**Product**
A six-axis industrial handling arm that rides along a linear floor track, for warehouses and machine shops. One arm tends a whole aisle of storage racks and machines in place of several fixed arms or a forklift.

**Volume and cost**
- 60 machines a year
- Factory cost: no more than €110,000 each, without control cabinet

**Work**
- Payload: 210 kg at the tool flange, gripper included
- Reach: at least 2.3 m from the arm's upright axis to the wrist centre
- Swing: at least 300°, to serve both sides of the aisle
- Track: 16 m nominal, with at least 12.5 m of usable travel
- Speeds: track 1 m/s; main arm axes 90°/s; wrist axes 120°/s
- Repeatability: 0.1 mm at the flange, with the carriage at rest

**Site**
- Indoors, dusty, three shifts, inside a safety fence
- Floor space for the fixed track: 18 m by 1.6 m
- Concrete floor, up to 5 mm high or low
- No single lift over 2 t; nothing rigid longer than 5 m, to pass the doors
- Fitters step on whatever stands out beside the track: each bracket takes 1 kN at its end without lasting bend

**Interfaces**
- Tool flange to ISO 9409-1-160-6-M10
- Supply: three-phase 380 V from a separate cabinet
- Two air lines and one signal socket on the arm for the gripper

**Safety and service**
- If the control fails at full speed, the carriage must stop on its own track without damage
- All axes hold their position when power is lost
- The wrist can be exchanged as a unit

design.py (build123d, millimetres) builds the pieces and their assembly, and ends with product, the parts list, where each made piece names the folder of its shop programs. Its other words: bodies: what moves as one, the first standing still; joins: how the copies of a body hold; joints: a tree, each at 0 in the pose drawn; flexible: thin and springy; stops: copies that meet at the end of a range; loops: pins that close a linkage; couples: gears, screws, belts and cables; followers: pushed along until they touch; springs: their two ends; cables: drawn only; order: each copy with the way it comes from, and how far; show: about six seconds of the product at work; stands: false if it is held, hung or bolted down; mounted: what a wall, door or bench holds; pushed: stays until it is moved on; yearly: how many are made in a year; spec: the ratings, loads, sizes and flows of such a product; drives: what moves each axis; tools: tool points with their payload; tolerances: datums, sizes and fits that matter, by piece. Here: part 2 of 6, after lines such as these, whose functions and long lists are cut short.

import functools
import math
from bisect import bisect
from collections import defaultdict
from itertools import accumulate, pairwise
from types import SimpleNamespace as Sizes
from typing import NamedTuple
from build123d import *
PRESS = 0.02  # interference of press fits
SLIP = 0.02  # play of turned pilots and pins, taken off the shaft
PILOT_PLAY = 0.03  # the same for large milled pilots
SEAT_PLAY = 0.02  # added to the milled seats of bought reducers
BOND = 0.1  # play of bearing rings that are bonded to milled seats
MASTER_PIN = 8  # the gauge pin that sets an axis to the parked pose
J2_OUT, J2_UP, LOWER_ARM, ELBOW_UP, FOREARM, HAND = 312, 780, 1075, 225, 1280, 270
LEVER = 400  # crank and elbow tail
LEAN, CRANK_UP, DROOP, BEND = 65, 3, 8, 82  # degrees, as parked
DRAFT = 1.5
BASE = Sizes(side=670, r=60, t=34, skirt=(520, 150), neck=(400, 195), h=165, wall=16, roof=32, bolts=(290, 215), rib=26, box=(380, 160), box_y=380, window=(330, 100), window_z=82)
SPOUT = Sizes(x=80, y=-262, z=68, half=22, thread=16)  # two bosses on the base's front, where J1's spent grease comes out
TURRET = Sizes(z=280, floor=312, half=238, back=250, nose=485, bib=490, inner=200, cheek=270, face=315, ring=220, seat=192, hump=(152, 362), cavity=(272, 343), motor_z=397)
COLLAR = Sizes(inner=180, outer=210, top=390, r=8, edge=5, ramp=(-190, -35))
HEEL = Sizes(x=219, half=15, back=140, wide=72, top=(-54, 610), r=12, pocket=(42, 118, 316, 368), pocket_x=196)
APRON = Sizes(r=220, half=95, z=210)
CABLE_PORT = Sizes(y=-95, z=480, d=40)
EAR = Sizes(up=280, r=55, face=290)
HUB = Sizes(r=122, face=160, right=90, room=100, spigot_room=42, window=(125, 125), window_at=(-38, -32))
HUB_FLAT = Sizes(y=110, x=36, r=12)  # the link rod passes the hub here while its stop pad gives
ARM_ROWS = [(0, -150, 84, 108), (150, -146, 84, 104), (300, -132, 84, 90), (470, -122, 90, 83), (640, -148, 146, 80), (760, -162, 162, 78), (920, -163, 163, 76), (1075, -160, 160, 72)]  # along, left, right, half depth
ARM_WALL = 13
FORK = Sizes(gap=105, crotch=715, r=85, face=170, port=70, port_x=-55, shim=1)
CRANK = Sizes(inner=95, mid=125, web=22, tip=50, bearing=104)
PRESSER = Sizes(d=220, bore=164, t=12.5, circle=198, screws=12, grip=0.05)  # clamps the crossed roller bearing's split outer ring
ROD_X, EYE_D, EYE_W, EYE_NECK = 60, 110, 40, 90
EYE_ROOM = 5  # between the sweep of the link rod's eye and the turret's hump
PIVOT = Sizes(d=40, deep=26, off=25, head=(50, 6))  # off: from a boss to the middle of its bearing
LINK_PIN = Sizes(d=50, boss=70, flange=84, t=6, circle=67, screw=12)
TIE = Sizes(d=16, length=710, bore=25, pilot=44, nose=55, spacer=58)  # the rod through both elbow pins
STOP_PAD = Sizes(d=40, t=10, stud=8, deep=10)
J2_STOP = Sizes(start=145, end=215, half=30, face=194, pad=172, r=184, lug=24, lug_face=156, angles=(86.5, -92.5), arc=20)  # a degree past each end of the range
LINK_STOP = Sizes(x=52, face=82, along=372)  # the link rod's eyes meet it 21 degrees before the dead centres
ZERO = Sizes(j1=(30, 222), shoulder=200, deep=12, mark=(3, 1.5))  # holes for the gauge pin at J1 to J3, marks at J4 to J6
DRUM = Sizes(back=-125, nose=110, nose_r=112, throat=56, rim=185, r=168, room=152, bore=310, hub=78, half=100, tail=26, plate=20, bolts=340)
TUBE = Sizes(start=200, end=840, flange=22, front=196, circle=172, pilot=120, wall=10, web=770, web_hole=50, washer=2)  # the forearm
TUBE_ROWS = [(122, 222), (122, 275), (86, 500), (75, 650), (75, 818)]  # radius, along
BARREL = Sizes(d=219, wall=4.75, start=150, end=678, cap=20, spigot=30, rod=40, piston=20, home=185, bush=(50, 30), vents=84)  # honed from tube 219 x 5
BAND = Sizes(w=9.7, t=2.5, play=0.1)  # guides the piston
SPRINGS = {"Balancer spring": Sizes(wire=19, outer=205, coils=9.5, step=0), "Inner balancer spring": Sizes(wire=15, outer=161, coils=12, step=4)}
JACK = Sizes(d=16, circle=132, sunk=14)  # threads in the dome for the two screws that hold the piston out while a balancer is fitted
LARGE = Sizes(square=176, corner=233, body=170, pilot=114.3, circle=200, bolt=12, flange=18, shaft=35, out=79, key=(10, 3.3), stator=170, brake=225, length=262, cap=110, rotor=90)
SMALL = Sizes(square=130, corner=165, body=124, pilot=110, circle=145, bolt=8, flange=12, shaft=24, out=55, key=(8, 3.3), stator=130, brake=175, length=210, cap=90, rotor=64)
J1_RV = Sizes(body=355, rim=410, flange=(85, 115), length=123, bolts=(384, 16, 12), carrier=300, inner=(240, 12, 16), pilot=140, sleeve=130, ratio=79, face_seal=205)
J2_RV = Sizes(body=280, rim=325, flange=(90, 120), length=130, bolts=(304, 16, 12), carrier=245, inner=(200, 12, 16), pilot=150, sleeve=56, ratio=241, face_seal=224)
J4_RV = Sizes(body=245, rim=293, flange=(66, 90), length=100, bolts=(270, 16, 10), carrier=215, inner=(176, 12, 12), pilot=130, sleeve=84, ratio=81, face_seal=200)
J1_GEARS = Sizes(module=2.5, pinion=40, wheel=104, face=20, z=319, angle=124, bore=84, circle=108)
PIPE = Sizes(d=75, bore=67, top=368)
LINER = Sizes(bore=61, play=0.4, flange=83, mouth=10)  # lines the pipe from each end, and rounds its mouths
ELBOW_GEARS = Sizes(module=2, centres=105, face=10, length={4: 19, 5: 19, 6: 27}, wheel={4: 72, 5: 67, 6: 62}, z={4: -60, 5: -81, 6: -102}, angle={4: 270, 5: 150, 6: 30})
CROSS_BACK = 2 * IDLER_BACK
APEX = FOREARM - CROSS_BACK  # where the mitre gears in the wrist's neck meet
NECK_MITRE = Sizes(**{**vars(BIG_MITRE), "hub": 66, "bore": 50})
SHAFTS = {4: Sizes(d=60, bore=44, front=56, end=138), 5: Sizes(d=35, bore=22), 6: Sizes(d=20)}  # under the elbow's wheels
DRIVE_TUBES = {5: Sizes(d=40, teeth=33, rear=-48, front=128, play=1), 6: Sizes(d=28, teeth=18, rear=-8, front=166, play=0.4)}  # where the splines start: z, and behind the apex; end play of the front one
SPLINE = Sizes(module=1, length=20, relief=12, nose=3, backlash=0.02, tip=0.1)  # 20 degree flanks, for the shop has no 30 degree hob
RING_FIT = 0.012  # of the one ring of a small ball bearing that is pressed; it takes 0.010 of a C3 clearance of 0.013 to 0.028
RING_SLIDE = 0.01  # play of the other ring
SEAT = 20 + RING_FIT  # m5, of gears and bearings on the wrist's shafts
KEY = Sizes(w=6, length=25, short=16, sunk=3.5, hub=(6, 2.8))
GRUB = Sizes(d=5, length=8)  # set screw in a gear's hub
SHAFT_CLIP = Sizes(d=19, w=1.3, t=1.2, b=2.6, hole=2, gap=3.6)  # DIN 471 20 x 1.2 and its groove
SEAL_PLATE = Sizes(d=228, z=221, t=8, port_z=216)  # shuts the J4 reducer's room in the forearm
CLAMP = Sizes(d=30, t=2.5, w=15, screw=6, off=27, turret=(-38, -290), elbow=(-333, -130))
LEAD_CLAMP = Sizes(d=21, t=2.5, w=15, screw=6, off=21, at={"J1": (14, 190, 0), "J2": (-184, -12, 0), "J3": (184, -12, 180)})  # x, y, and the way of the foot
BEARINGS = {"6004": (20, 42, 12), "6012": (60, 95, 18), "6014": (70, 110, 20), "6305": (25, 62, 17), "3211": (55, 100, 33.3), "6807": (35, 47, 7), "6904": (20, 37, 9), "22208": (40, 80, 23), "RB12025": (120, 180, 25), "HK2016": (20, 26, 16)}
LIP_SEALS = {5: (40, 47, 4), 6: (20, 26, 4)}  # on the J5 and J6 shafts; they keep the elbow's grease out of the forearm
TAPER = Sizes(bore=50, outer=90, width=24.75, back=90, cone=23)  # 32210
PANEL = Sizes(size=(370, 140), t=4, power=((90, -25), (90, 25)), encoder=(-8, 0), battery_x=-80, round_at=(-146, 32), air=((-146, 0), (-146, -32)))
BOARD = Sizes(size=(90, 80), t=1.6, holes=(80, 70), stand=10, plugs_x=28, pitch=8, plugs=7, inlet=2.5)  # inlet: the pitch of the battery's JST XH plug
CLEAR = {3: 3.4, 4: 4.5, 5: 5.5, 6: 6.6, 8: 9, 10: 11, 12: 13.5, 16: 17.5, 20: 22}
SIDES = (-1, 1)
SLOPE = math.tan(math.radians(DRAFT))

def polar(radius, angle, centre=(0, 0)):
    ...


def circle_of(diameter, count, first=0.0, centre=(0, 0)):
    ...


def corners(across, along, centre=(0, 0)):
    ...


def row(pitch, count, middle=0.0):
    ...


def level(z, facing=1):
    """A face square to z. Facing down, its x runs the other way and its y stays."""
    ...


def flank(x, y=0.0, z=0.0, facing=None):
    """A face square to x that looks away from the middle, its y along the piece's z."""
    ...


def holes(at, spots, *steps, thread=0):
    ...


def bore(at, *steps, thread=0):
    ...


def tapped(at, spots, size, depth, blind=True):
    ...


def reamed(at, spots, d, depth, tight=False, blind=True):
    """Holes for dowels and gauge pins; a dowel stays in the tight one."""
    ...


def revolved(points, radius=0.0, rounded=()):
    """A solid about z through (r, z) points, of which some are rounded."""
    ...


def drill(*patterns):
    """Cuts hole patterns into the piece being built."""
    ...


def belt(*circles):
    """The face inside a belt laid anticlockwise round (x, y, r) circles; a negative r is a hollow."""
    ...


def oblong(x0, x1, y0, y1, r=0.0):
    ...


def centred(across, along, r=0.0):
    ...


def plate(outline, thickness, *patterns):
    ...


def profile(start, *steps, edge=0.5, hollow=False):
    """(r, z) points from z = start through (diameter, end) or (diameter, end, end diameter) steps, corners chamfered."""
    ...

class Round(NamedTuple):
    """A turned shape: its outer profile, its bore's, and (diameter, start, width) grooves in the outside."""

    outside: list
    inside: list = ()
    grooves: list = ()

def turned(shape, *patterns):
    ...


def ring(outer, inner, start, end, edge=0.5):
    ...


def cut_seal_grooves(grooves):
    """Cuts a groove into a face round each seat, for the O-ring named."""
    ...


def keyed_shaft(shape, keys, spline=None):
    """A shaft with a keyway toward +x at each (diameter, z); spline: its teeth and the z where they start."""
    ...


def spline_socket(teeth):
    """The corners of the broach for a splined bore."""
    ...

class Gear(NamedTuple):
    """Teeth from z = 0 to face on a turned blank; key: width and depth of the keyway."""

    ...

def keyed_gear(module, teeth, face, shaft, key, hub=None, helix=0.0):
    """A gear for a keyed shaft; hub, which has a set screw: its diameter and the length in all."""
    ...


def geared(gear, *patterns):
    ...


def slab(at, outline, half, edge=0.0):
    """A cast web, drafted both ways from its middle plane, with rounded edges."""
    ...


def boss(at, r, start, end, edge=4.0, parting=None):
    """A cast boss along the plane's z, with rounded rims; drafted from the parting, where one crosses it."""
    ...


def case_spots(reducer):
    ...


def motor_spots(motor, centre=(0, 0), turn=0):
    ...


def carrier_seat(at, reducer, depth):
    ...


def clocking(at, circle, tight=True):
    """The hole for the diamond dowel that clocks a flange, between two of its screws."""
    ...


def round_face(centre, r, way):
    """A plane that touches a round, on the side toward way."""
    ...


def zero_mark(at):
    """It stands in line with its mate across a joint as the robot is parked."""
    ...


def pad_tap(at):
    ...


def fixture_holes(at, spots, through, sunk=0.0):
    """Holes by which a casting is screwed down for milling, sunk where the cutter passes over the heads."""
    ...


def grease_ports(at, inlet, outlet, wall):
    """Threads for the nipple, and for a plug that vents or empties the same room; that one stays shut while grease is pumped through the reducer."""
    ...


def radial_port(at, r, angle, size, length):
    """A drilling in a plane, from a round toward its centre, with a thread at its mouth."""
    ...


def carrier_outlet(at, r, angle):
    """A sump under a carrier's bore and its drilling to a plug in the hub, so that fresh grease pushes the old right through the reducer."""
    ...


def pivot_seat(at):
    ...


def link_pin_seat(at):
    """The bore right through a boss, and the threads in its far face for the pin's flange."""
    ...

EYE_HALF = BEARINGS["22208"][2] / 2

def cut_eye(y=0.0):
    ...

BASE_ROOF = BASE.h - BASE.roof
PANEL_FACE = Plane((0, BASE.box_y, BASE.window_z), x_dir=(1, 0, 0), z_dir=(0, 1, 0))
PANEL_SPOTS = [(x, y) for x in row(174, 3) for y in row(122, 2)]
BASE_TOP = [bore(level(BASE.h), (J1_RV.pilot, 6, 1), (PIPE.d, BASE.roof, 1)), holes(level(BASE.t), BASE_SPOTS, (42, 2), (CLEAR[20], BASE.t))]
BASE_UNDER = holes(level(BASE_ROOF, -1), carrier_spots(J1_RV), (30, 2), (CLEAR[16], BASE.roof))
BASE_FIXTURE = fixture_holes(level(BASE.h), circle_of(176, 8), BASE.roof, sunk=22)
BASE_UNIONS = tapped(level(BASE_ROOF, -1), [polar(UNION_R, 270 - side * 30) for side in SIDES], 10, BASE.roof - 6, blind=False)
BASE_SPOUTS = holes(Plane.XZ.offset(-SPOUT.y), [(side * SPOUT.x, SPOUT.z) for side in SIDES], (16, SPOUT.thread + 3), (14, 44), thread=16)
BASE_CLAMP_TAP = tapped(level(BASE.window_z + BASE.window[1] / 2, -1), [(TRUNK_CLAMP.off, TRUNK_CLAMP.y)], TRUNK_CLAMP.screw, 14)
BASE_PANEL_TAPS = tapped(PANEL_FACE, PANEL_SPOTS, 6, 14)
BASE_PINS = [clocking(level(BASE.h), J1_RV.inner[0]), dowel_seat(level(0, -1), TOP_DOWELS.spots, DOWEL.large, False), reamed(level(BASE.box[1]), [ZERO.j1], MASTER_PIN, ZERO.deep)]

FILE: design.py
@functools.cache
def base_body():
    with BuildPart() as body:
        with BuildSketch():
            RectangleRounded(BASE.side, BASE.side, BASE.r)
        extrude(amount=BASE.t, taper=3)
        fillet(body.edges().group_by(Axis.Z)[-1], 6)
        for z, (side, r) in ((BASE.t, BASE.skirt), (BASE.h, BASE.neck)):
            with BuildSketch(level(z)):
                RectangleRounded(side, side, r)
        loft()
        with BuildPart(mode=Mode.PRIVATE) as rib:  # one to each corner
            with BuildSketch(level(BASE.t - 8)):
                add(oblong(170, 425, -BASE.rib / 2, BASE.rib / 2, 12))
            extrude(amount=95, taper=2)
            fillet(rib.edges().group_by(Axis.Z)[-1], 6)
        with PolarLocations(0, 4, 45):
            add(rib.part)
        with BuildPart() as spouts:
            with BuildSketch(level(BASE.t - 4)), Locations(*[(side * SPOUT.x, 0) for side in SIDES]):
                add(oblong(-SPOUT.half, SPOUT.half, SPOUT.y, SPOUT.y + 50, 8))
            extrude(amount=SPOUT.z + SPOUT.half - BASE.t + 4, taper=DRAFT)
            fillet(spouts.edges().group_by(Axis.Z)[-1], 5)
        with BuildPart() as box:  # for the plugs
            with BuildSketch():
                add(oblong(-BASE.box[0] / 2 - 5, BASE.box[0] / 2 + 5, 120, BASE.box_y + 40, 25))
            extrude(amount=BASE.box[1], taper=2)
            fillet(box.edges().group_by(Axis.Z)[-1], 10)
            split(bisect_by=PANEL_FACE, keep=Keep.BOTTOM)
    return body.part


@functools.cache
def base_room():
    inset = 1.2 * BASE.wall
    share = (BASE_ROOF - BASE.t) / (BASE.h - BASE.t)
    top = [a + (b - a) * share for a, b in zip(BASE.skirt, BASE.neck)]
    with BuildPart() as room:
        for z, (side, r) in ((-40, (BASE.skirt[0] + 6, BASE.skirt[1] + 3)), (BASE.t, BASE.skirt), (BASE_ROOF, top)):
            with BuildSketch(level(z)):
                RectangleRounded(side - 2 * inset, side - 2 * inset, r - inset)
        loft(ruled=True)
        with BuildSketch(PANEL_FACE.offset(20)):
            RectangleRounded(*BASE.window, 15)
        extrude(amount=-300)
    return room.part


def make_base():
    with BuildPart() as base:
        add(base_body())
        add(base_room(), mode=Mode.SUBTRACT)
        drill(*BASE_TOP, BASE_UNDER, BASE_FIXTURE, BASE_UNIONS, BASE_SPOUTS, BASE_CLAMP_TAP, BASE_PANEL_TAPS, *BASE_PINS)
    return base.part


CABLE_PIPE = Round(profile(BASE_ROOF, (PIPE.d + 4 * PRESS, BASE.h - 6), (PIPE.d + 6, BASE.h), (PIPE.d, PIPE.top), edge=1), profile(BASE_ROOF, (PIPE.bore, PIPE.top), edge=1.5, hollow=True))
SOCKET = Sizes(w=43, holes=32, opening=35, h=28, hood=60, gland=20, insert=18)  # heavy-duty connectors of the B series
POWER_SOCKET, ENCODER_SOCKET = Sizes(holes=130, glands=row(36, 3)), Sizes(holes=83, glands=row(34, 2))  # 24 B and 10 B
PANEL_SOCKETS = [*((POWER_SOCKET, Pos(spot) * Rot(0, 0, 90)) for spot in PANEL.power), (ENCODER_SOCKET, Pos(PANEL.encoder))]
BATTERY_SPOTS = [(0, y) for y in row(80, 2)]
PANEL_TAPS = [
    tapped(level(PANEL.t), [tuple((place * Pos(spot)).position)[:2] for size, place in PANEL_SOCKETS for spot in corners(SOCKET.holes, size.holes)] + [(PANEL.battery_x, y) for _, y in BATTERY_SPOTS], 4, PANEL.t, blind=False),
    tapped(level(PANEL.t), corners(*BOARD.holes, (PANEL.battery_x, 0)), 3, PANEL.t, blind=False),
]


def make_cable_pipe():
    return turned(CABLE_PIPE)


def make_pipe_liner():
    r, wall, end = LINER.bore / 2, (PIPE.bore - LINER.play) / 2, (BASE_ROOF - PIPE.top + 1) / 2
    points = [(r + 1, end), (wall - 0.5, end), (wall, end + 2), (wall, 0), (LINER.flange / 2, 0), (LINER.flange / 2, LINER.mouth), (r, LINER.mouth), (r, end + 4)]
    return revolved(points, LINER.mouth, [(r, LINER.mouth)])


def make_connector_panel():
    with BuildPart() as panel:
        with BuildSketch():
            RectangleRounded(*PANEL.size, 6)
            for size, place in PANEL_SOCKETS:
                with Locations(place):
                    RectangleRounded(SOCKET.opening, size.holes - 18, 2, mode=Mode.SUBTRACT)
            with Locations(*PANEL_SPOTS):
                Circle(CLEAR[6] / 2, mode=Mode.SUBTRACT)
            with Locations(PANEL.round_at, *PANEL.air, (PANEL.battery_x, 0)):
                Circle(8.25, mode=Mode.SUBTRACT)
        extrude(amount=PANEL.t)
        drill(*PANEL_TAPS)
    return panel.part


def make_battery_board():
    return plate(centred(*BOARD.size), BOARD.t, holes(level(BOARD.t), corners(*BOARD.holes), (3.2, BOARD.t)))


# ======== Turret: in the base's frame ========

J1_CENTRES = J1_GEARS.module * (J1_GEARS.pinion + J1_GEARS.wheel) / 2
J1_MOTOR_AT = polar(J1_CENTRES, J1_GEARS.angle)
CHEEK_STEP = HUB.face + J2_RV.flange[0]
SHOULDER_COVER = Sizes(t=20, spigot=J2_RV.rim + 5, deep=12, circle=358, ports=130)
COVER_SPOTS = circle_of(SHOULDER_COVER.circle, 8, 22.5)
TURRET_UNDER = [
    bore(level(TURRET.z, -1), (J1_RV.body + SEAT_PLAY, 9, 1), (TURRET.cavity[0], TURRET.cavity[1] - TURRET.z), (100, TURRET.cavity[1] + 10 - TURRET.z, 1), (PIPE.d + 5, TURRET.hump[1] - TURRET.z)),
    tapped(level(TURRET.z, -1), case_spots(J1_RV), 12, 23),
]
TURRET_TOP = [holes(level(TURRET.motor_z), [J1_MOTOR_AT], (LARGE.pilot, 8, 1), (110, LARGE.out + 3)), tapped(level(TURRET.motor_z), motor_spots(LARGE, J1_MOTOR_AT), 12, 26)]
TURRET_GROOVES = {"Large motor": TURRET_TOP[0].seats()}
TURRET_PORTS = grease_ports(level(TURRET.hump[1]), polar(105, 30), polar(105, 180), TURRET.hump[1] - TURRET.cavity[1])
TURRET_CLAMP_TAP = tapped(level(TURRET.floor), [polar(CLAMP.off, 0, CLAMP.turret)], CLAMP.screw, 14)
LEAD_CLAMP_TAPS = {axis: tapped(level(COLLAR.top + 2 * (axis != "J1")), [polar(LEAD_CLAMP.off, turn, (x, y))], LEAD_CLAMP.screw, 14) for axis, (x, y, turn) in LEAD_CLAMP.at.items()}
TURRET_FIXTURE = fixture_holes(level(TURRET.floor), [*corners(320, 160, (0, -250)), *corners(160, 120, (0, -330)), (160, 170), (110, 205)], TURRET.floor - TURRET.z)  # they drain the well too
TURRET_PINS = [
    clocking(level(TURRET.z, -1), -J1_RV.bolts[0]),
    reamed(level(TURRET.floor), [ZERO.j1], MASTER_PIN, TURRET.floor - TURRET.z, blind=False),
    *[reamed(flank(side * TURRET.cheek, -J2_OUT, J2_UP), [polar(ZERO.shoulder, 90 - side * (90 - up))], MASTER_PIN, TURRET.cheek - TURRET.inner, blind=False) for side, up in zip(SIDES, (90 - LEAN, CRANK_UP))],
]
CHEEK_FIXTURE = {side: fixture_holes(flank(side * CHEEK_STEP, -J2_OUT, J2_UP), circle_of(J2_RV.bolts[0], 8), CHEEK_STEP - TURRET.inner, sunk=20) for side in SIDES}


def cheek_holes(side):
    """Reducer seat, its screws, the cover's screws, the cable port and the balancer's pivot."""
    face = flank(side * TURRET.face, -J2_OUT, J2_UP)
    return [
        bore(face, (SHOULDER_COVER.spigot, TURRET.face - CHEEK_STEP, 1), (J2_RV.body + SEAT_PLAY, TURRET.face - TURRET.inner, 1)),
        tapped(flank(side * CHEEK_STEP, -J2_OUT, J2_UP), case_spots(J2_RV), 12, 28),
        tapped(face, COVER_SPOTS, 10, 20),
        bore(flank(side * TURRET.cheek, CABLE_PORT.y, CABLE_PORT.z), (CABLE_PORT.d, 20, 2)),
        *pivot_seat(flank(side * EAR.face, -J2_OUT, J2_UP + EAR.up)),
    ]


@functools.cache
def turret_cheek():
    """The right cheek: a pocketed wall that swells to the reducer's ring and ends in the balancer's ear."""
    y, z = -J2_OUT, J2_UP
    hoop = (y, z, TURRET.ring)
    outline = belt((-365, 346, 60), (-20, 346, 60), hoop, (y + 146, z + 268, -80), *[(y - off, z + EAR.up + 20, 42) for off in row(46, 2)], (y - 146, z + 268, -80), hoop)  # it stands on the ears' flats for milling
    with BuildPart() as cheek:
        with BuildSketch(Plane.YZ):
            add(outline)
        extrude(amount=TURRET.cheek, taper=DRAFT)
        split(bisect_by=flank(TURRET.inner), keep=Keep.TOP)
        fillet(cheek.edges().group_by(Axis.X)[-1], 15)
        fillet(cheek.edges().group_by(Axis.X)[0], 6)
        with BuildSketch(flank(TURRET.cheek)):
            add(belt((y + 35, 450, 120), (y, z, TURRET.seat + 4)))
        with BuildSketch(flank(TURRET.face)):
            add(belt((y + 2, z - 20, TURRET.seat - 5), (y, z, TURRET.seat)))
        loft()
        add(boss(flank(TURRET.inner, y, z + EAR.up), EAR.r - 14, 20, EAR.face - TURRET.inner, parting=0))
        with BuildPart(mode=Mode.SUBTRACT) as pocket:
            with BuildSketch(flank(TURRET.inner)):
                add(belt((-345, 365, 32), (-35, 365, 32), (-100, 640, 28), (y, z, -180), (-432, 595, 28)))
            extrude(amount=TURRET.cheek - TURRET.inner - 20, taper=4)
            fillet(pocket.edges().group_by(Axis.X)[-1], 10)
        with BuildSketch(flank(TURRET.inner, y, z + EAR.up - 22)):  # the ear is cored out
            SlotCenterToCenter(44, 84, rotation=90)
        extrude(amount=26, taper=20, mode=Mode.SUBTRACT)
    return cheek.part


@functools.cache
def turret_ribs():
    root, top, r = TURRET.floor - 6, COLLAR.top, HEEL.r
    inner, outer, edge, gutter = COLLAR.inner, COLLAR.outer, COLLAR.edge, TURRET.floor + 10
    crown = [(inner - edge, gutter), (inner, gutter + edge), (inner, top - edge), (inner + edge, top), (outer - edge, top), (outer, top - edge), (outer, TURRET.floor - 0.2)]
    toes = [(TURRET.hump[0] - 4, crown[0][1]), (COLLAR.outer + 2 * COLLAR.r, crown[-1][1])]
    with BuildPart() as heel:
        with BuildSketch(level(root)):
            add(belt((HEEL.x + 5, 20, r), (HEEL.x + 3, HEEL.back - r, r), (HEEL.x - HEEL.wide, HEEL.back - r, r)))
        extrude(amount=top - 2 - root)
        fillet(heel.edges().group_by(Axis.Z)[-1], 6)
        add(slab(flank(HEEL.x), belt((18, root + r, r), (HEEL.back - r - 4, root + r, r), (HEEL.back - r - 4, top - r, r), (*HEEL.top, r)), HEEL.half, 6))
        with BuildSketch(flank(HEEL.x, HEEL.back + r - 0.2, crown[-1][1] + r)):  # the radius to the floor
            Rectangle(r + 4, r + 4, align=Align.MAX)
            Circle(r, mode=Mode.SUBTRACT)
        extrude(amount=-HEEL.wide)
        with BuildSketch(flank(HEEL.pocket_x)):  # cored out from the side
            add(oblong(*HEEL.pocket, r))
        extrude(amount=HEEL.wide, taper=-DRAFT, mode=Mode.SUBTRACT)
    with BuildPart() as ribs:
        add(revolved([(toes[0][0], root), toes[0], *crown, toes[1], (toes[1][0], root)], COLLAR.r, crown[-1:]))
        split(bisect_by=Plane((0, COLLAR.ramp[1], top), z_dir=(0, root - top, COLLAR.ramp[1] - COLLAR.ramp[0])), keep=Keep.BOTTOM)  # it runs out under the crank's sweep
        add(heel.part)
        mirror(heel.part, about=Plane.YZ)
        for axis in ("J2", "J3"):
            add(slab(level(top - 10), belt((*LEAD_CLAMP_TAPS[axis].spots[0], 13), (*LEAD_CLAMP.at[axis][:2], 14)), 12))  # a lug for the leads' clamp
    return ribs.part


@functools.cache
def turret_body():
    half, wall = TURRET.half, 18
    plan = [(half - 140, TURRET.back - 140, 140), (80 - half, TURRET.back - 80, 80), (80 - half, -335, 80), (0, 235 - TURRET.nose, 235), (half - 80, -335, 80)]
    with BuildPart() as body:
        with BuildSketch(level(TURRET.z + 4)):
            add(belt(*plan))
        extrude(amount=270)
        fillet(body.edges().group_by(Axis.Z)[0], 18)
        with BuildPart(mode=Mode.SUBTRACT) as well:
            with BuildSketch(level(TURRET.floor)):
                add(belt(*[(x, y, r - wall) for x, y, r in plan]))
                add(oblong(-TURRET.inner - 10, TURRET.inner + 10, -600, 600), mode=Mode.INTERSECT)
            extrude(amount=300)
            fillet(well.edges().group_by(Axis.Z)[0], 8)
        with BuildSketch(level(TURRET.floor)):  # open to the rear
            add(oblong(-300, 300, -385, 300))
        extrude(amount=300, mode=Mode.SUBTRACT)
        with BuildSketch(Plane.XZ):  # the bib dips between the cheeks
            add(oblong(-TURRET.inner - 4, TURRET.inner + 4, TURRET.bib, 800, 75))
        extrude(amount=600, mode=Mode.SUBTRACT)
        r, top = TURRET.hump
        with BuildPart():  # the hump over the gears; its front rim gives way to the link rod's eye
            add(revolved([(0, TURRET.z), (COLLAR.outer, TURRET.z), (COLLAR.outer, TURRET.floor + 6), (r, TURRET.floor + 12), (r, top), (0, top)], 16, [(r, TURRET.floor + 12), (r, top)]))
            with BuildSketch(flank(0, -J2_OUT, J2_UP)):
                Circle(LEVER + EYE_D / 2 + EYE_ROOM)
            extrude(amount=r, both=True, mode=Mode.SUBTRACT)
        with BuildSketch(level(TURRET.floor - 6)), Locations(J1_MOTOR_AT):
            RectangleRounded(LARGE.square, LARGE.square, 26)
        extrude(amount=TURRET.motor_z - TURRET.floor + 6)
        with BuildPart():  # the apron in front of the reducer
            with BuildSketch(Plane.XZ):
                add(belt((-APRON.half, TURRET.z + 10, 0), (-30, APRON.z + 30, 30), (30, APRON.z + 30, 30), (APRON.half, TURRET.z + 10, 0)))
            extrude(amount=APRON.r + 20)
            add(turned(ring(2 * APRON.r + 36, 2 * APRON.r, APRON.z - 5, TURRET.floor)), mode=Mode.INTERSECT)
        add(turret_cheek())
        mirror(turret_cheek(), about=Plane.YZ)
        add(turret_ribs())
        for angle in J2_STOP.angles:
            with BuildPart() as lug:
                with BuildSketch(flank(-TURRET.inner, -J2_OUT, J2_UP, facing=1)):
                    add(belt(*[(*polar(J2_STOP.r, 90 - angle - math.copysign(more, angle)), J2_STOP.lug) for more in (0, J2_STOP.arc)]))
                extrude(amount=TURRET.inner - J2_STOP.lug_face)
                fillet(lug.edges().group_by(Axis.X)[-1], 4)
    return body.part


DRAIN = Sizes(size=(84, 46), z=405)  # the oval opening in the bib


@functools.cache
def turret_drain():
    with BuildPart() as opening:
        with BuildSketch(Plane.XZ.offset(TURRET.nose - 40)), Locations((0, DRAIN.z)):
            SlotOverall(*DRAIN.size)
        extrude(amount=50)
    return opening.part


def make_turret():
    with BuildPart() as turret:
        add(turret_body())
        add(turret_drain(), mode=Mode.SUBTRACT)
        drill(*TURRET_UNDER, *TURRET_TOP, *cheek_holes(-1), *cheek_holes(1), *TURRET_PORTS, TURRET_CLAMP_TAP, *LEAD_CLAMP_TAPS.values(), TURRET_FIXTURE, *CHEEK_FIXTURE.values(), *TURRET_PINS)
        cut_seal_grooves(TURRET_GROOVES)
    return turret.part


SHOULDER_COVER_SHAPE = Round(profile(-SHOULDER_COVER.deep, (SHOULDER_COVER.spigot - PILOT_PLAY, 0), (2 * TURRET.seat - 2, SHOULDER_COVER.t), edge=1))
SHOULDER_COVER_HOLES = [
    bore(level(SHOULDER_COVER.t), (LARGE.pilot, SHOULDER_COVER.t + SHOULDER_COVER.deep, 1)),
    holes(level(SHOULDER_COVER.t), COVER_SPOTS, (18, 6), (CLEAR[10], SHOULDER_COVER.t)),
    tapped(level(SHOULDER_COVER.t), motor_spots(LARGE), 12, 20),
]
SHOULDER_PORTS = grease_ports(level(SHOULDER_COVER.t), (0, SHOULDER_COVER.ports), (0, -SHOULDER_COVER.ports), SHOULDER_COVER.t + SHOULDER_COVER.deep)
SHOULDER_GROOVES = {"Shoulder cover": [level(0, -1).location], "Large motor": SHOULDER_COVER_HOLES[0].seats()}


def make_shoulder_cover():
    with BuildPart() as cover:
        add(turned(SHOULDER_COVER_SHAPE, *SHOULDER_COVER_HOLES, *SHOULDER_PORTS))
        cut_seal_grooves(SHOULDER_GROOVES)
    return cover.part


J1_SLEEVE_TOP = J1_RV.length + 5
J1_HUB = BASE.h + J1_SLEEVE_TOP - J1_GEARS.z  # where the centre gear sits on the reducer's sleeve
J1_TIP = J1_GEARS.module * (J1_GEARS.wheel + 2) / 2
J1_WHEEL_BLANK = Round([(71, J1_HUB - 3), (71, 0), (J1_TIP, 0), (J1_TIP, J1_GEARS.face)], profile(J1_HUB - 3, (J1_RV.sleeve, J1_HUB), (J1_GEARS.bore, 0), (126, J1_GEARS.face), hollow=True))
J1_WHEEL = Gear(J1_GEARS.module, J1_GEARS.wheel, J1_GEARS.face, J1_WHEEL_BLANK, J1_RV.sleeve)
J1_WHEEL_HOLES = holes(level(0), circle_of(J1_GEARS.circle, 6), (CLEAR[8], -J1_HUB))
J1_PINION = keyed_gear(J1_GEARS.module, J1_GEARS.pinion, J1_GEARS.face, LARGE.shaft, LARGE.key, (58, TURRET.motor_z - 6 - J1_GEARS.z))


def make_centre_gear():
    return geared(J1_WHEEL, J1_WHEEL_HOLES)


def make_j1_pinion():
    return geared(J1_PINION)


# ======== Lower arm, crank and link rod: from the shoulder axis ========


def arm_section(z, left, right, depth, fullness=3.6):
    """A full oval across the lower arm, drafted to front and back."""
    middle, half, edges = (left + right) / 2, (right - left) / 2, []
    for high in (depth, -depth):
        turns = [k * math.pi / 400 for k in range(401)]
        rise = [abs(math.sin(t)) ** (2 / fullness) if 0 < k < 400 else 0 for k, t in enumerate(turns)]
        fine = [Vector(middle + (half - SLOPE * depth * r) * math.copysign(abs(math.cos(t)) ** (2 / fullness), math.cos(t)), high * r, z) for t, r in zip(turns, rise)]
        run = [0, *accumulate((b - a).length for a, b in pairwise(fine))]
        spots = [(bisect(run, s) - 1, s) for s in (run[-1] * k / 12 for k in range(1, 12))]
        points = [fine[0], *(fine[i] + (fine[i + 1] - fine[i]) * ((s - run[i]) / (run[i + 1] - run[i])) for i, s in spots), fine[-1]]
        ways = [Vector(-SLOPE * depth, way * high, 0).normalized() * (run[-1] / 12) for way in (1, -1)]
        edges.append(Edge.make_spline(points, ways, parameters=list(range(13)), scale=False))
    return Wire(edges)


def arm_row(z):
    """The lower arm's sizes at z, on smooth curves through its rows."""
    rates = [[(v - u) / (b[0] - a[0]) for u, v in zip(a, b)] for a, b in pairwise(ARM_ROWS)]
    slopes = [rates[0], *([2 * p * q / (p + q) if p * q > 0 else 0 for p, q in zip(a, b)] for a, b in pairwise(rates)), rates[-1]]
    k = min(bisect([r[0] for r in ARM_ROWS], z), len(ARM_ROWS) - 1) - 1
    h = ARM_ROWS[k + 1][0] - ARM_ROWS[k][0]
    t = (z - ARM_ROWS[k][0]) / h
    return [(1 + 2 * t) * (1 - t) ** 2 * a + t * (1 - t) ** 2 * h * p + t * t * (3 - 2 * t) * b + t * t * (t - 1) * h * q for a, b, p, q in zip(ARM_ROWS[k], ARM_ROWS[k + 1], slopes[k], slopes[k + 1])]


def arm_loft(start, end, wall=0.0, count=18):
    rows = [arm_row(start + (end - start) * k / count) for k in range(count + 1)]
    return Solid.make_loft([arm_section(z, left + wall, right - wall, depth - wall) for z, left, right, depth in rows])


CRANK_SHOULDER = CRANK.bearing + BEARINGS["RB12025"][2]
HUB_COLLAR = CRANK.bearing - 1
HUB_SPIGOT = profile(HUB.right, (132, HUB_COLLAR), (BEARINGS["RB12025"][0] - BOND, CRANK_SHOULDER), edge=1)[2:]
ARM_OUTLET = carrier_outlet(flank(-HUB.face), HUB.r, 270)
ARM_HUB_HOLES = carrier_seat(flank(-HUB.face), J2_RV, 31)
ARM_FIXTURE = [fixture_holes(flank(x + math.copysign(2, x), 0, z), [(y, 0) for y in row(40, 2)], 48) for z in (220, 400, 660) for x in arm_row(z)[1:3]]
ELBOW_PIN_SPOTS = circle_of(106, 6)
ARM_PINS = [clocking(flank(-HUB.face), J2_RV.inner[0]), reamed(flank(-J2_STOP.face), [(0, ZERO.shoulder)], MASTER_PIN, ZERO.deep)]
LINK_STOPS = [Plane((LINK_STOP.x, LINK_STOP.face, z), z_dir=(0, 1, 0)) for z in (LINK_STOP.along, LOWER_ARM - LINK_STOP.along)]
PAD_SEATS = [pad_tap(face) for face in (*LINK_STOPS, *(round_face((-J2_STOP.pad, 0, J2_STOP.pad), J2_STOP.half, (0, side, 0)) for side in SIDES))]


def fork_holes(side):
    face = flank(side * FORK.face, 0, LOWER_ARM)
    return [bore(face, (60, FORK.face - FORK.gap + 3, 1)), tapped(face, ELBOW_PIN_SPOTS, 10, 22)]


@functools.cache
def hub_flat():
    """What the flat on the hub's back takes off; it runs out in a ramp toward the reducer."""
    x, y, r = HUB_FLAT.x, HUB_FLAT.y, HUB_FLAT.r
    with BuildPart() as flat:
        with BuildSketch():
            add(belt((x, y + r, r), (CRANK.bearing, y, 0), (CRANK.bearing, y + 2 * r, 0), (x - 4 * r, y + 2 * r, 0)))
        extrude(amount=HUB.r, both=True)
    return flat.part


@functools.cache
def lower_arm_body():
    with BuildPart() as body:
        add(boss(Plane.YZ, HUB.r, -HUB.face, HUB.right))
        add(hub_flat(), mode=Mode.SUBTRACT)
        add(arm_loft(0, LOWER_ARM))
        add(boss(flank(0, 0, LOWER_ARM), FORK.r, -FORK.face, FORK.face, 8))
        add(slab(Plane.XZ, oblong(-J2_STOP.face, -100, J2_STOP.start, J2_STOP.end, 8), J2_STOP.half))
        for face in LINK_STOPS:
            add(boss(face, STOP_PAD.d / 2 + 4, -50, 0, 2, parting=-50))
        with BuildSketch(Plane.XZ):  # the fork's gap widens to front and back
            add(oblong(-FORK.gap, FORK.gap, FORK.crotch, LOWER_ARM + 200, 45))
        with BuildSketch(Plane.XZ.offset(100)):
            add(oblong(-FORK.gap - 3, FORK.gap + 3, FORK.crotch - 3, LOWER_ARM + 203, 48))
        gap = loft(mode=Mode.SUBTRACT)
        mirror(gap, about=Plane.XZ, mode=Mode.SUBTRACT)
    return body.part


@functools.cache
def lower_arm_room():
    """Hub and shank are hollow; the harness enters by a window and leaves through the fork."""
    with BuildPart() as room:
        add(boss(Plane.YZ, HUB.room, 46 - HUB.face, HUB.right - 14, 12))
        add(boss(Plane.YZ, HUB.spigot_room, 0, CRANK_SHOULDER - 14, 12))
        with BuildPart():
            add(arm_loft(45, FORK.crotch - 22, ARM_WALL, 12))
            split(bisect_by=flank(50 - HUB.face, facing=1), keep=Keep.TOP)
        with BuildSketch(Plane.XZ.offset(25)), Locations(HUB.window_at):
            RectangleRounded(*HUB.window, 20)
        extrude(amount=135, taper=2)
        with Locations((FORK.port_x, 0, FORK.crotch)):
            Cylinder(FORK.port / 2, 160)
    return room.part


def make_lower_arm():
    with BuildPart() as arm:
        add(lower_arm_body())
        with Locations(Plane.YZ):
            add(turned(Round([(66, HUB.right), *HUB_SPIGOT])))
        add(lower_arm_room(), mode=Mode.SUBTRACT)
        drill(*ARM_HUB_HOLES, *ARM_OUTLET, *fork_holes(-1), *fork_holes(1), *ARM_FIXTURE, *ARM_PINS, *PAD_SEATS)
    return arm.part

CRANK_OUTER = carrier_seat(flank(HUB.face), J2_RV, 31)
CRANK_FIXTURE = fixture_holes(flank(CRANK.mid + CRANK.web), [(y, z) for y in row(80, 3, 230) for z in row(50, 2)], 2 * CRANK.web)
CRANK_OUTLET = carrier_outlet(flank(HUB.face), HUB.r + 1, 210)
PRESSER_SPOTS, PRESSER_FLOOR = circle_of(PRESSER.circle, PRESSER.screws), CRANK.bearing + PRESSER.grip
CRANK_INNER = [
    bore(flank(CRANK.inner, facing=-1), (PRESSER.d + 2, PRESSER_FLOOR - CRANK.inner), (BEARINGS["RB12025"][1] + SEAT_PLAY, CRANK_SHOULDER - CRANK.inner, 1), (PRESSER.bore, CRANK_SHOULDER + 3 - CRANK.inner)),
    tapped(flank(PRESSER_FLOOR, facing=-1), PRESSER_SPOTS, 6, 15),
]
CRANK_TIP = flank(ROD_X + PIVOT.off, LEVER, facing=-1)
CRANK_PIN_SEAT = link_pin_seat(CRANK_TIP)
PRESSER_RING = ring(PRESSER.d, PRESSER.bore, 0, PRESSER.t)
PRESSER_HOLES = holes(level(PRESSER.t), PRESSER_SPOTS, (CLEAR[6], PRESSER.t, 3.5))
CRANK_PINS = [clocking(flank(HUB.face), J2_RV.inner[0]), reamed(flank(CRANK.mid + CRANK.web), [(ZERO.shoulder, 0)], MASTER_PIN, ZERO.deep)]


@functools.cache
def crank_body():
    with BuildPart() as body:
        add(slab(flank(CRANK.mid), belt((0, 0, HUB.r - 14), (LEVER, 0, CRANK.tip - 10)), CRANK.web, 8))
        add(boss(Plane.YZ, HUB.r + 1, CRANK.inner, HUB.face, parting=CRANK.mid))
        add(boss(flank(0, LEVER), CRANK.tip, CRANK_TIP.origin.X, CRANK_TIP.origin.X + LINK_PIN.boss, parting=CRANK.mid))
    return body.part


def make_crank():
    with BuildPart() as crank:
        add(crank_body())
        drill(*CRANK_OUTER, *CRANK_OUTLET, *CRANK_INNER, *CRANK_PIN_SEAT, CRANK_FIXTURE, *CRANK_PINS)
    return crank.part


def make_presser_ring():
    return turned(PRESSER_RING, PRESSER_HOLES)


ROD_FIXTURE = fixture_holes(level(EYE_W / 2 - 3), [(0, y) for end in (100, LOWER_ARM - 100) for y in row(30, 2, end)], EYE_W - 6)


@functools.cache
def link_rod_body():
    with BuildPart() as body:
        add(slab(Plane.XY, belt((0, 0, 25), (0, LOWER_ARM, 25)), EYE_W / 2 - 3, 8))
        for y in (0, LOWER_ARM):
            add(boss(Plane((0, y, 0)), EYE_D / 2, -EYE_W / 2, EYE_W / 2, 2, parting=0))
    return body.part


def make_link_rod():
    with BuildPart() as rod:
        add(link_rod_body())
        cut_eye()
        cut_eye(LOWER_ARM)
        drill(ROD_FIXTURE)
    return rod.part


PIVOT_TOP = PIVOT.off + EYE_HALF
PIVOT_PIN = Round(profile(1 - PIVOT.deep, (PIVOT.d - SLIP, PIVOT_TOP), (PIVOT.head[0], PIVOT_TOP + PIVOT.head[1]), edge=1), profile(1 - PIVOT.deep, (CLEAR[16], PIVOT_TOP + PIVOT.head[1]), hollow=True))
PIVOT_SPACER = ring(PIVOT.head[0], PIVOT.d + 0.1, 0, PIVOT.off - EYE_HALF)
ELBOW_PIN = Round(
    profile(TIE.nose, (TIE.pilot - 12, TIE.nose + 7, TIE.pilot), (TIE.pilot, TAPER.back - TAPER.cone + 1), (TAPER.bore + PRESS, TAPER.back), (60 - SLIP, FORK.face + FORK.shim), (130, FORK.face + 16), (84, EAR.face, 66), edge=1),
    profile(TIE.nose, (TIE.bore, EAR.face), edge=0),
)
ELBOW_SPACER = ring(TIE.spacer, TIE.pilot + 0.2, TAPER.cone - TAPER.back, TAPER.back - TAPER.cone)
ELBOW_PIN_HOLES = [holes(level(FORK.face + 16), ELBOW_PIN_SPOTS, (CLEAR[10], 16)), pivot_seat(level(EAR.face))[0]]
LINK_PIN_END = PIVOT_TOP - 0.05  # the washer clamps the bearing's inner ring
LINK_PIN_SHAPE = Round(profile(-LINK_PIN.boss - LINK_PIN.t, (LINK_PIN.flange, -LINK_PIN.boss), (LINK_PIN.d + 2 * PRESS, PIVOT.off - EYE_HALF), (PIVOT.d - RING_SLIDE, LINK_PIN_END), edge=1))
LINK_PIN_HOLES = [holes(level(-LINK_PIN.boss - LINK_PIN.t, -1), circle_of(LINK_PIN.circle, 4), (CLEAR[6], LINK_PIN.t, 3.5)), tapped(level(LINK_PIN_END), [(0, 0)], LINK_PIN.screw, 22)]
LINK_WASHER = ring(PIVOT.head[0], CLEAR[LINK_PIN.screw], PIVOT_TOP, PIVOT_TOP + PIVOT.head[1])


def make_link_pin():
    return turned(LINK_PIN_SHAPE, *LINK_PIN_HOLES)


def make_link_pin_washer():
    return turned(LINK_WASHER)


def make_pivot_pin():
    return turned(PIVOT_PIN)


def make_pivot_spacer():
    return turned(PIVOT_SPACER)


def make_elbow_pin():
    return turned(ELBOW_PIN, *ELBOW_PIN_HOLES)


def make_elbow_spacer():
    """The tie rod clamps both cones on it; it is faced to the length that preloads the taper rollers."""
    return turned(ELBOW_SPACER)


def make_elbow_shim():
    """Under each pin's flange; its thickness is picked so that the tie rod doesn't spring the fork."""
    return turned(ring(130, 61, 0, FORK.shim, 0), holes(level(FORK.shim), ELBOW_PIN_SPOTS, (CLEAR[10], FORK.shim)))


# ======== Balancers: z from the pivot on the turret's ear ========

ELBOW_AT = polar(LOWER_ARM, 90 - LEAN)
BALANCER_SPAN = math.dist(ELBOW_AT, (0, EAR.up))
BALANCER_LEAN = math.degrees(math.atan2(ELBOW_AT[0], ELBOW_AT[1] - EAR.up))
BALANCER_OUT = BALANCER_SPAN - (LOWER_ARM - EAR.up)  # how far the rod is drawn, as parked
BARREL_BORE = BARREL.d - 2 * BARREL.wall
BARREL_ROD = LOWER_ARM - EAR.up - EYE_NECK - BARREL.home - BARREL.piston
SPRING_FITTED = BARREL.end - BARREL.home - BARREL.piston - BALANCER_OUT
BARREL_SCREW_Z = BARREL.start + BARREL.spigot / 2
DOME = Round(
    [(32, EYE_NECK), (66, EYE_NECK + 8), (94, EYE_NECK + 24), (BARREL.d / 2, EYE_NECK + 46), *profile(BARREL.start - 5, (BARREL.d, BARREL.start), (BARREL_BORE - 0.5, BARREL.start + BARREL.spigot), edge=1)[2:]],
    profile(EYE_NECK, (17.5, EYE_NECK + 40), (150, BARREL.start + BARREL.spigot), hollow=True),
)
DOME_STUD = tapped(level(EYE_NECK, -1), [(0, 0)], 20, 40, blind=False)
DOME_JACKS = tapped(level(EYE_NECK, -1), circle_of(JACK.circle, 2, 90), JACK.d, 40, blind=False)
SPRING_PILOTS, SPRING_STEP = [spring.outer - 2 * spring.wire - 2 for spring in SPRINGS.values()], SPRINGS["Inner balancer spring"].step
BUSH_Z = BARREL.end - BARREL.bush[1] / 2
BARREL_CAP = Round(profile(BUSH_Z, (SPRING_PILOTS[1], BARREL.end - SPRING_STEP), (SPRING_PILOTS[0], BARREL.end), (BARREL.d, BARREL.end + BARREL.cap), edge=1), profile(BUSH_Z, (BARREL.bush[0], BARREL.end + BARREL.cap), hollow=True))
CAP_VENT = holes(level(BARREL.end + BARREL.cap), [(0, BARREL.vents / 2)], (4, BARREL.end + BARREL.cap - BUSH_Z))
BAND_GROOVE = (BARREL_BORE - BAND.play - 2 * BAND.t, (BARREL.piston - BAND.w) / 2, BAND.w)
PISTON = Round(profile(0, (BARREL_BORE - 2, BARREL.piston), (SPRING_PILOTS[0], BARREL.piston + SPRING_STEP), (SPRING_PILOTS[1], BARREL.piston + 15), edge=1), profile(0, (21, BARREL.piston), (BARREL.rod + 0.05, BARREL.piston + 15), hollow=True), [BAND_GROOVE])
PISTON_VENTS = holes(level(0, -1), circle_of(BARREL.vents, 4), (12, BARREL.piston + 15))
BALANCER_ROD = Round(profile(0, (BARREL.rod - 0.8, 3, BARREL.rod), (BARREL.rod, BARREL_ROD - 3), (BARREL.rod, BARREL_ROD, BARREL.rod - 0.8)))
ROD_TAPS = [tapped(level(0, -1), [(0, 0)], 20, 36), tapped(level(BARREL_ROD), [(0, 0)], 20, 36)]
EYE_TAP = tapped(Plane((0, EYE_NECK, 0), x_dir=(1, 0, 0), z_dir=(0, 1, 0)), [(0, 0)], 20, 30)


def radial_faces(d):
    return [Plane((*polar(d / 2, angle), BARREL_SCREW_Z), x_dir=(0, 0, 1), z_dir=(*polar(1, angle), 0)) for angle in range(30, 360, 60)]


BARREL_HOLES = [bore(face, (10.5, BARREL.wall + 1)) for face in radial_faces(BARREL.d)]
DOME_TAPS = [tapped(face, [(0, 0)], 10, 19) for face in radial_faces(BARREL_BORE)]


def make_balancer_barrel():
    with BuildPart() as barrel:
        with BuildSketch(level(BARREL.start)):
            Circle(BARREL.d / 2)
            Circle(BARREL_BORE / 2, mode=Mode.SUBTRACT)
        extrude(amount=BARREL.end - BARREL.start)
        drill(*BARREL_HOLES)
    return barrel.part


def make_balancer_dome():
    return turned(DOME, DOME_STUD, DOME_JACKS, *DOME_TAPS)


def make_balancer_cap():
    return turned(BARREL_CAP, CAP_VENT)


def make_balancer_piston():
    return turned(PISTON, PISTON_VENTS)


def make_balancer_rod():
    return turned(BALANCER_ROD, *ROD_TAPS)


def eye_outline():
    return belt((0, 0, EYE_D / 2), (26, EYE_NECK - 4, 4), (-26, EYE_NECK - 4, 4))


def make_balancer_eye():
    with BuildPart() as eye:
        extrude(eye_outline(), amount=EYE_W / 2, both=True)
        cut_eye()
        drill(EYE_TAP)
    return eye.part


# ======== Elbow housing and forearm: z along the forearm from above the elbow, y up ========

TAIL = polar(LEVER, 270 - DROOP + CRANK_UP, (-ELBOW_UP, 0))
PINION_TEETH = {axis: 2 * ELBOW_GEARS.centres // ELBOW_GEARS.module - teeth for axis, teeth in ELBOW_GEARS.wheel.items()}  # each passes the wheels behind its own
MOTOR_AT = {axis: polar(ELBOW_GEARS.centres, angle) for axis, angle in ELBOW_GEARS.angle.items()}
MOTOR_FACE = DRUM.back - DRUM.plate
DRUM_WEB = (-57, -31)
DRUM_SPOTS = circle_of(DRUM.bolts, 6)
DRUM_REAR = [bore(level(DRUM.back, -1), (DRUM.bore, 6, 1)), bore(level(DRUM_WEB[0], -1), (BEARINGS["6012"][1], 20, 1), (88, DRUM_WEB[1] - DRUM_WEB[0])), tapped(level(DRUM.back, -1), DRUM_SPOTS, 10, 18)]
DRUM_FIXTURE = fixture_holes(level(DRUM.back, -1), [polar(DRUM.rim - 13, angle) for angle in range(-45, 240, 30)], 50, sunk=20)
DRUM_FRONT = carrier_seat(level(DRUM.nose), J4_RV, 26)
DRUM_PINS = [clocking(level(DRUM.nose), J4_RV.inner[0]), zero_mark(round_face((0, 0, DRUM.nose - 8), DRUM.nose_r, (0, 1, 0)))]
DRUM_OUTLET = radial_port(level(DRUM.nose - 25), DRUM.nose_r, 210, 10, DRUM.nose_r - DRUM.throat + 2)  # between the J4 reducer and the gears, so it serves both nipples
DRUM_VENT = radial_port(level(DRUM_WEB[0] - 10), DRUM.r, 115, 10, DRUM.r - DRUM.room + 2)
TAIL_FACE = flank(ROD_X - PIVOT.off, *TAIL)
TAIL_SEAT = link_pin_seat(TAIL_FACE)
TAIL_CLAMP_TAP = tapped(flank(-DRUM.tail, *CLAMP.elbow), [(-CLAMP.off, 0)], CLAMP.screw, 14)


def elbow_bore(side):
    return bore(flank(side * DRUM.half, -ELBOW_UP), (TAPER.outer - 2 * PRESS, DRUM.half - TAPER.back + TAPER.width, 1))


@functools.cache
def elbow_body():
    line = [(DRUM.rim, DRUM.back + 30), (DRUM.r, DRUM.back + 42), (DRUM.r, -35), (DRUM.nose_r, 70), (DRUM.nose_r, DRUM.nose)]
    with BuildPart() as body:
        add(revolved([(0, DRUM.back), (DRUM.rim, DRUM.back), *line, (0, DRUM.nose)], 14, line[:-1]))
        add(boss(flank(0, -ELBOW_UP), DRUM.hub, -DRUM.half, DRUM.half, 6, parting=0))
        add(slab(Plane.YZ, belt((-205, -4, 30), (-90, -22, 30)), DRUM.half - 12, 12))
        add(slab(Plane.YZ, belt((-ELBOW_UP, 15, 52), (-120, -40, 30), (-75, 60, 22)), 20, 8))
        add(slab(Plane.YZ, belt((-248, -15, 46), (-268, -130, 56), (*TAIL, 42)), DRUM.tail, 10))
        add(boss(TAIL_FACE, CRANK.tip, -LINK_PIN.boss, 0, parting=PIVOT.off - ROD_X))
    return body.part


@functools.cache
def elbow_rooms():
    """The gear room with the hollow nose, and the hole through the hub."""
    line = [(DRUM.room, DRUM.back - 40), (DRUM.room, DRUM_WEB[0]), (40, DRUM_WEB[0]), (40, DRUM_WEB[1]), (148, DRUM_WEB[1]), (94, 70), (DRUM.throat, 70), (DRUM.throat, DRUM.nose + 50)]
    gears = revolved([(0, line[0][1]), *line, (0, line[-1][1])], 4, [line[1], line[4], line[5]])
    return gears, boss(flank(0, -ELBOW_UP), 41, -DRUM.half - 30, DRUM.half + 30, 0, parting=0)


def make_elbow_housing():
    with BuildPart() as housing:
        add(elbow_body())
        for room in elbow_rooms():
            add(room, mode=Mode.SUBTRACT)
        drill(*DRUM_REAR, *DRUM_FRONT, DRUM_FIXTURE, elbow_bore(-1), elbow_bore(1), *TAIL_SEAT, TAIL_CLAMP_TAP, DRUM_OUTLET, DRUM_VENT, *DRUM_PINS)
    return housing.part


def from_behind(spots):
    return [(-x, y) for x, y in spots]


OUTLET_AT, OUTLET_SPOTS = (0, 158), [(x, 0) for x in row(64, 2)]
PLATE_MOTOR_SPOTS = from_behind(spot for axis, at in MOTOR_AT.items() for spot in motor_spots(SMALL, at, ELBOW_GEARS.angle[axis]))
MOTOR_PLATE = Round(profile(MOTOR_FACE, (2 * DRUM.rim, DRUM.back), (DRUM.bore - PILOT_PLAY, DRUM.back + 4), edge=1))
MOTOR_PLATE_REAR = [
    holes(level(MOTOR_FACE, -1), from_behind(MOTOR_AT.values()), (SMALL.pilot, 6, 1), (92, DRUM.plate + 4)),
    holes(level(MOTOR_FACE, -1), DRUM_SPOTS, (CLEAR[10], DRUM.plate)),
    tapped(level(MOTOR_FACE, -1), [spot for spot in PLATE_MOTOR_SPOTS if math.hypot(*spot) < DRUM.room], 8, 15),  # blind over the gear room
    tapped(level(MOTOR_FACE, -1), [spot for spot in PLATE_MOTOR_SPOTS if math.hypot(*spot) > DRUM.room], 8, DRUM.plate, blind=False),
    tapped(level(MOTOR_FACE, -1), [(x, OUTLET_AT[1]) for x, _ in OUTLET_SPOTS], 6, 12),
]
PLATE_PORTS = grease_ports(level(MOTOR_FACE, -1), polar(140, 330), polar(140, 210), DRUM.plate + 4)
PLATE_GROOVES = {"Motor plate": [Pos(0, 0, DRUM.back)], "Small motor": MOTOR_PLATE_REAR[0].seats()}
ELBOW_PINIONS = {axis: keyed_gear(ELBOW_GEARS.module, PINION_TEETH[axis], ELBOW_GEARS.face, SMALL.shaft, SMALL.key, (42, z - MOTOR_FACE - 6)) for axis, z in ELBOW_GEARS.z.items()}
ELBOW_WHEELS = {axis: keyed_gear(ELBOW_GEARS.module, ELBOW_GEARS.wheel[axis], ELBOW_GEARS.face, shaft.d, KEY.hub, (shaft.d + 2 * GRUB.length, ELBOW_GEARS.length[axis])) for axis, shaft in SHAFTS.items()}
WHEEL_BACK = {axis: z - ELBOW_GEARS.length[axis] for axis, z in ELBOW_GEARS.z.items()}
WHEEL_KEYS = {axis: [(shaft.d, (ELBOW_GEARS.z[axis] + WHEEL_BACK[axis]) / 2)] for axis, shaft in SHAFTS.items()}
J6_TAIL = WHEEL_BACK[6] - 1 - BEARINGS["6904"][2]
MOTOR_PLATE_SEAT = bore(level(DRUM.back + 4), (42, DRUM.back + 5 - WHEEL_BACK[6], 0.5), (BEARINGS["6904"][1] + RING_SLIDE, DRUM.back + 4 - J6_TAIL, 0.5), (32, DRUM.back + 5 - J6_TAIL))
J4_KEYS = [(SHAFTS[4].front, DRUM.nose + 11)]
J4_SEAL_Z = SHAFTS[4].end - 5
J4_TUBE = Round(
    profile(WHEEL_BACK[4], (SHAFTS[4].d + PRESS, ELBOW_GEARS.z[4]), (68, DRUM_WEB[0] + 2), (SHAFTS[4].d + PRESS, DRUM_WEB[1]), (SHAFTS[4].front + PRESS, SHAFTS[4].end)),
    profile(WHEEL_BACK[4], (BEARINGS["6807"][1] + 2 * SLIP, WHEEL_BACK[4] + BEARINGS["6807"][2]), (SHAFTS[4].bore, J4_SEAL_Z), (LIP_SEALS[5][1], SHAFTS[4].end), hollow=True),
)


def splined(axis, z, start, *steps, inside=(), grooves=()):
    """A stepped shaft that ends in a relief for the hob, a spline from z on, and a nose."""
    d, end = SHAFTS[axis].d, z + SPLINE.length + SPLINE.nose
    outside = profile(start, *steps, (d, z + SPLINE.length), (d - 5, end))
    return Round(outside, profile(start, *inside, hollow=True) if inside else (), [*grooves, (d - 5, z - SPLINE.relief, SPLINE.relief)])


J6_SEAL_Z = DRIVE_TUBES[5].rear + SPLINE.length + SPLINE.nose - 5
J5_COLLAR = WHEEL_BACK[4] + BEARINGS["6807"][2]
WHEEL_SHAFTS = {
    5: splined(5, DRIVE_TUBES[5].rear, WHEEL_BACK[5], (SHAFTS[5].d + RING_FIT, J5_COLLAR), (39, J5_COLLAR + 6), inside=[(SHAFTS[5].bore, J6_SEAL_Z), (LIP_SEALS[6][1], J6_SEAL_Z + 5)]),
    6: splined(6, DRIVE_TUBES[6].rear, J6_TAIL, (SEAT, DRIVE_TUBES[6].rear - SPLINE.relief / 2), grooves=[(SHAFT_CLIP.d, ELBOW_GEARS.z[6], SHAFT_CLIP.w)]),
}
SOCKET_DEEP = SPLINE.relief + SPLINE.length
TUBE_SPANS = {axis: (tube.rear - SPLINE.relief, APEX - tube.front + SPLINE.relief - tube.play) for axis, tube in DRIVE_TUBES.items()}


def drive_tube(axis):
    (start, end), d = TUBE_SPANS[axis], DRIVE_TUBES[axis].d - 0.1
    return Round(profile(start, (d, end - 3), (d, end, d - 0.6), edge=0), profile(start, (SPLINE.module * DRIVE_TUBES[axis].teeth, end), edge=0))


def make_motor_plate():
    with BuildPart() as lid:
        add(turned(MOTOR_PLATE, *MOTOR_PLATE_REAR, *PLATE_PORTS, MOTOR_PLATE_SEAT))
        cut_seal_grooves(PLATE_GROOVES)
    return lid.part


def make_j4_pinion():
    return geared(ELBOW_PINIONS[4])


def make_j5_pinion():
    return geared(ELBOW_PINIONS[5])


def make_j6_pinion():
    return geared(ELBOW_PINIONS[6])


def make_j4_wheel():
    return geared(ELBOW_WHEELS[4])


def make_j5_wheel():
    return geared(ELBOW_WHEELS[5])


def make_j6_wheel():
    return geared(ELBOW_WHEELS[6])


def make_j4_tube():
    return keyed_shaft(J4_TUBE, WHEEL_KEYS[4] + J4_KEYS)


def make_wheel_shaft(axis):
    return keyed_shaft(WHEEL_SHAFTS[axis], WHEEL_KEYS[axis], (DRIVE_TUBES[axis].teeth, DRIVE_TUBES[axis].rear))


def make_drive_tube(axis):
    with BuildPart() as tube:
        add(turned(drive_tube(axis)))
        for z, inward in zip(TUBE_SPANS[axis], (1, -1)):
            with BuildSketch(level(z)):
                Polygon(*spline_socket(DRIVE_TUBES[axis].teeth), align=None)
            extrude(amount=inward * (SOCKET_DEEP + SPLINE.nose), mode=Mode.SUBTRACT)
    return tube.part


PLATE_FRONT = SEAL_PLATE.z + SEAL_PLATE.t
J4_PILOT_DEEP = J4_RV.length - J4_RV.flange[1] + 1  # so that the forearm seats on the flange alone
FOREARM_REAR = [bore(level(TUBE.start, -1), (J4_RV.body + SEAT_PLAY, J4_PILOT_DEEP, 1), (SEAL_PLATE.d, PLATE_FRONT - TUBE.start, 0.5)), holes(level(TUBE.start, -1), case_spots(J4_RV), (CLEAR[10], TUBE.flange))]
FOREARM_INLET = radial_port(level(SEAL_PLATE.port_z), J4_RV.rim / 2, 45, 6, (J4_RV.rim - SEAL_PLATE.d) / 2 + 2)
SEAL_PLATE_SHAPE = Round(profile(SEAL_PLATE.z, (SEAL_PLATE.d - BOND, PLATE_FRONT)), profile(SEAL_PLATE.z, (LIP_SEALS[5][1], SEAL_PLATE.z + 1 + LIP_SEALS[5][2]), (SHAFTS[4].bore, PLATE_FRONT), hollow=True))
FOREARM_FIXTURE = fixture_holes(level(TUBE.web), circle_of(90, 12), TUBE.wall)
WRIST_SPOTS = circle_of(TUBE.circle, 12, 15)
FOREARM_FRONT = [bore(level(TUBE.end), (TUBE.pilot, 7, 1)), holes(level(TUBE.end), WRIST_SPOTS, (CLEAR[10], TUBE.flange))]
FOREARM_PINS = [clocking(level(TUBE.start, -1), -J4_RV.bolts[0]), clocking(level(TUBE.end), TUBE.circle), zero_mark(round_face((0, 0, TUBE.start + 8), J4_RV.rim / 2, (0, 1, 0)))]


@functools.cache
def forearm_body():
    rear = [(0, TUBE.start), (J4_RV.rim / 2, TUBE.start), (J4_RV.rim / 2, TUBE.start + TUBE.flange)]
    front = [(TUBE.front / 2, TUBE.end - TUBE.flange), (TUBE.front / 2, TUBE.end), (0, TUBE.end)]
    return revolved([*rear, *TUBE_ROWS, *front], 600, TUBE_ROWS[1:-1])


@functools.cache
def forearm_room():
    mouth, rows = TUBE.pilot / 2 - 4, [(r - TUBE.wall, z) for r, z in TUBE_ROWS[1:-1]]
    neck, hole = TUBE_ROWS[-1][0] - TUBE.wall, TUBE.web_hole / 2
    web = [(neck, TUBE.web - TUBE.wall), (hole, TUBE.web - TUBE.wall), (hole, TUBE.web), (neck, TUBE.web)]
    line = [(rows[0][0], TUBE.start - 60), *rows, *web, (neck, TUBE.end - 50), (mouth, TUBE.end - 15), (mouth, TUBE.end + 60)]
    return revolved([(0, line[0][1]), *line, (0, line[-1][1])])


def make_forearm():
    with BuildPart() as forearm:
        add(forearm_body())
        add(forearm_room(), mode=Mode.SUBTRACT)
        drill(*FOREARM_REAR, *FOREARM_FRONT, FOREARM_INLET, FOREARM_FIXTURE, *FOREARM_PINS)
    return forearm.part


def make_seal_plate():
    return turned(SEAL_PLATE_SHAPE)


# ======== Wrist: from the wrist centre, x along J5 ========

WRIST_BACK = TUBE.end - FOREARM
NECK_COLLAR = NECK_MITRE.back + 4
NECK_SEAT = -CROSS_BACK - NECK_COLLAR  # the shoulder of the neck's bearing
NECK_BACK = NECK_SEAT - BEARINGS["3211"][2]  # and its circlip
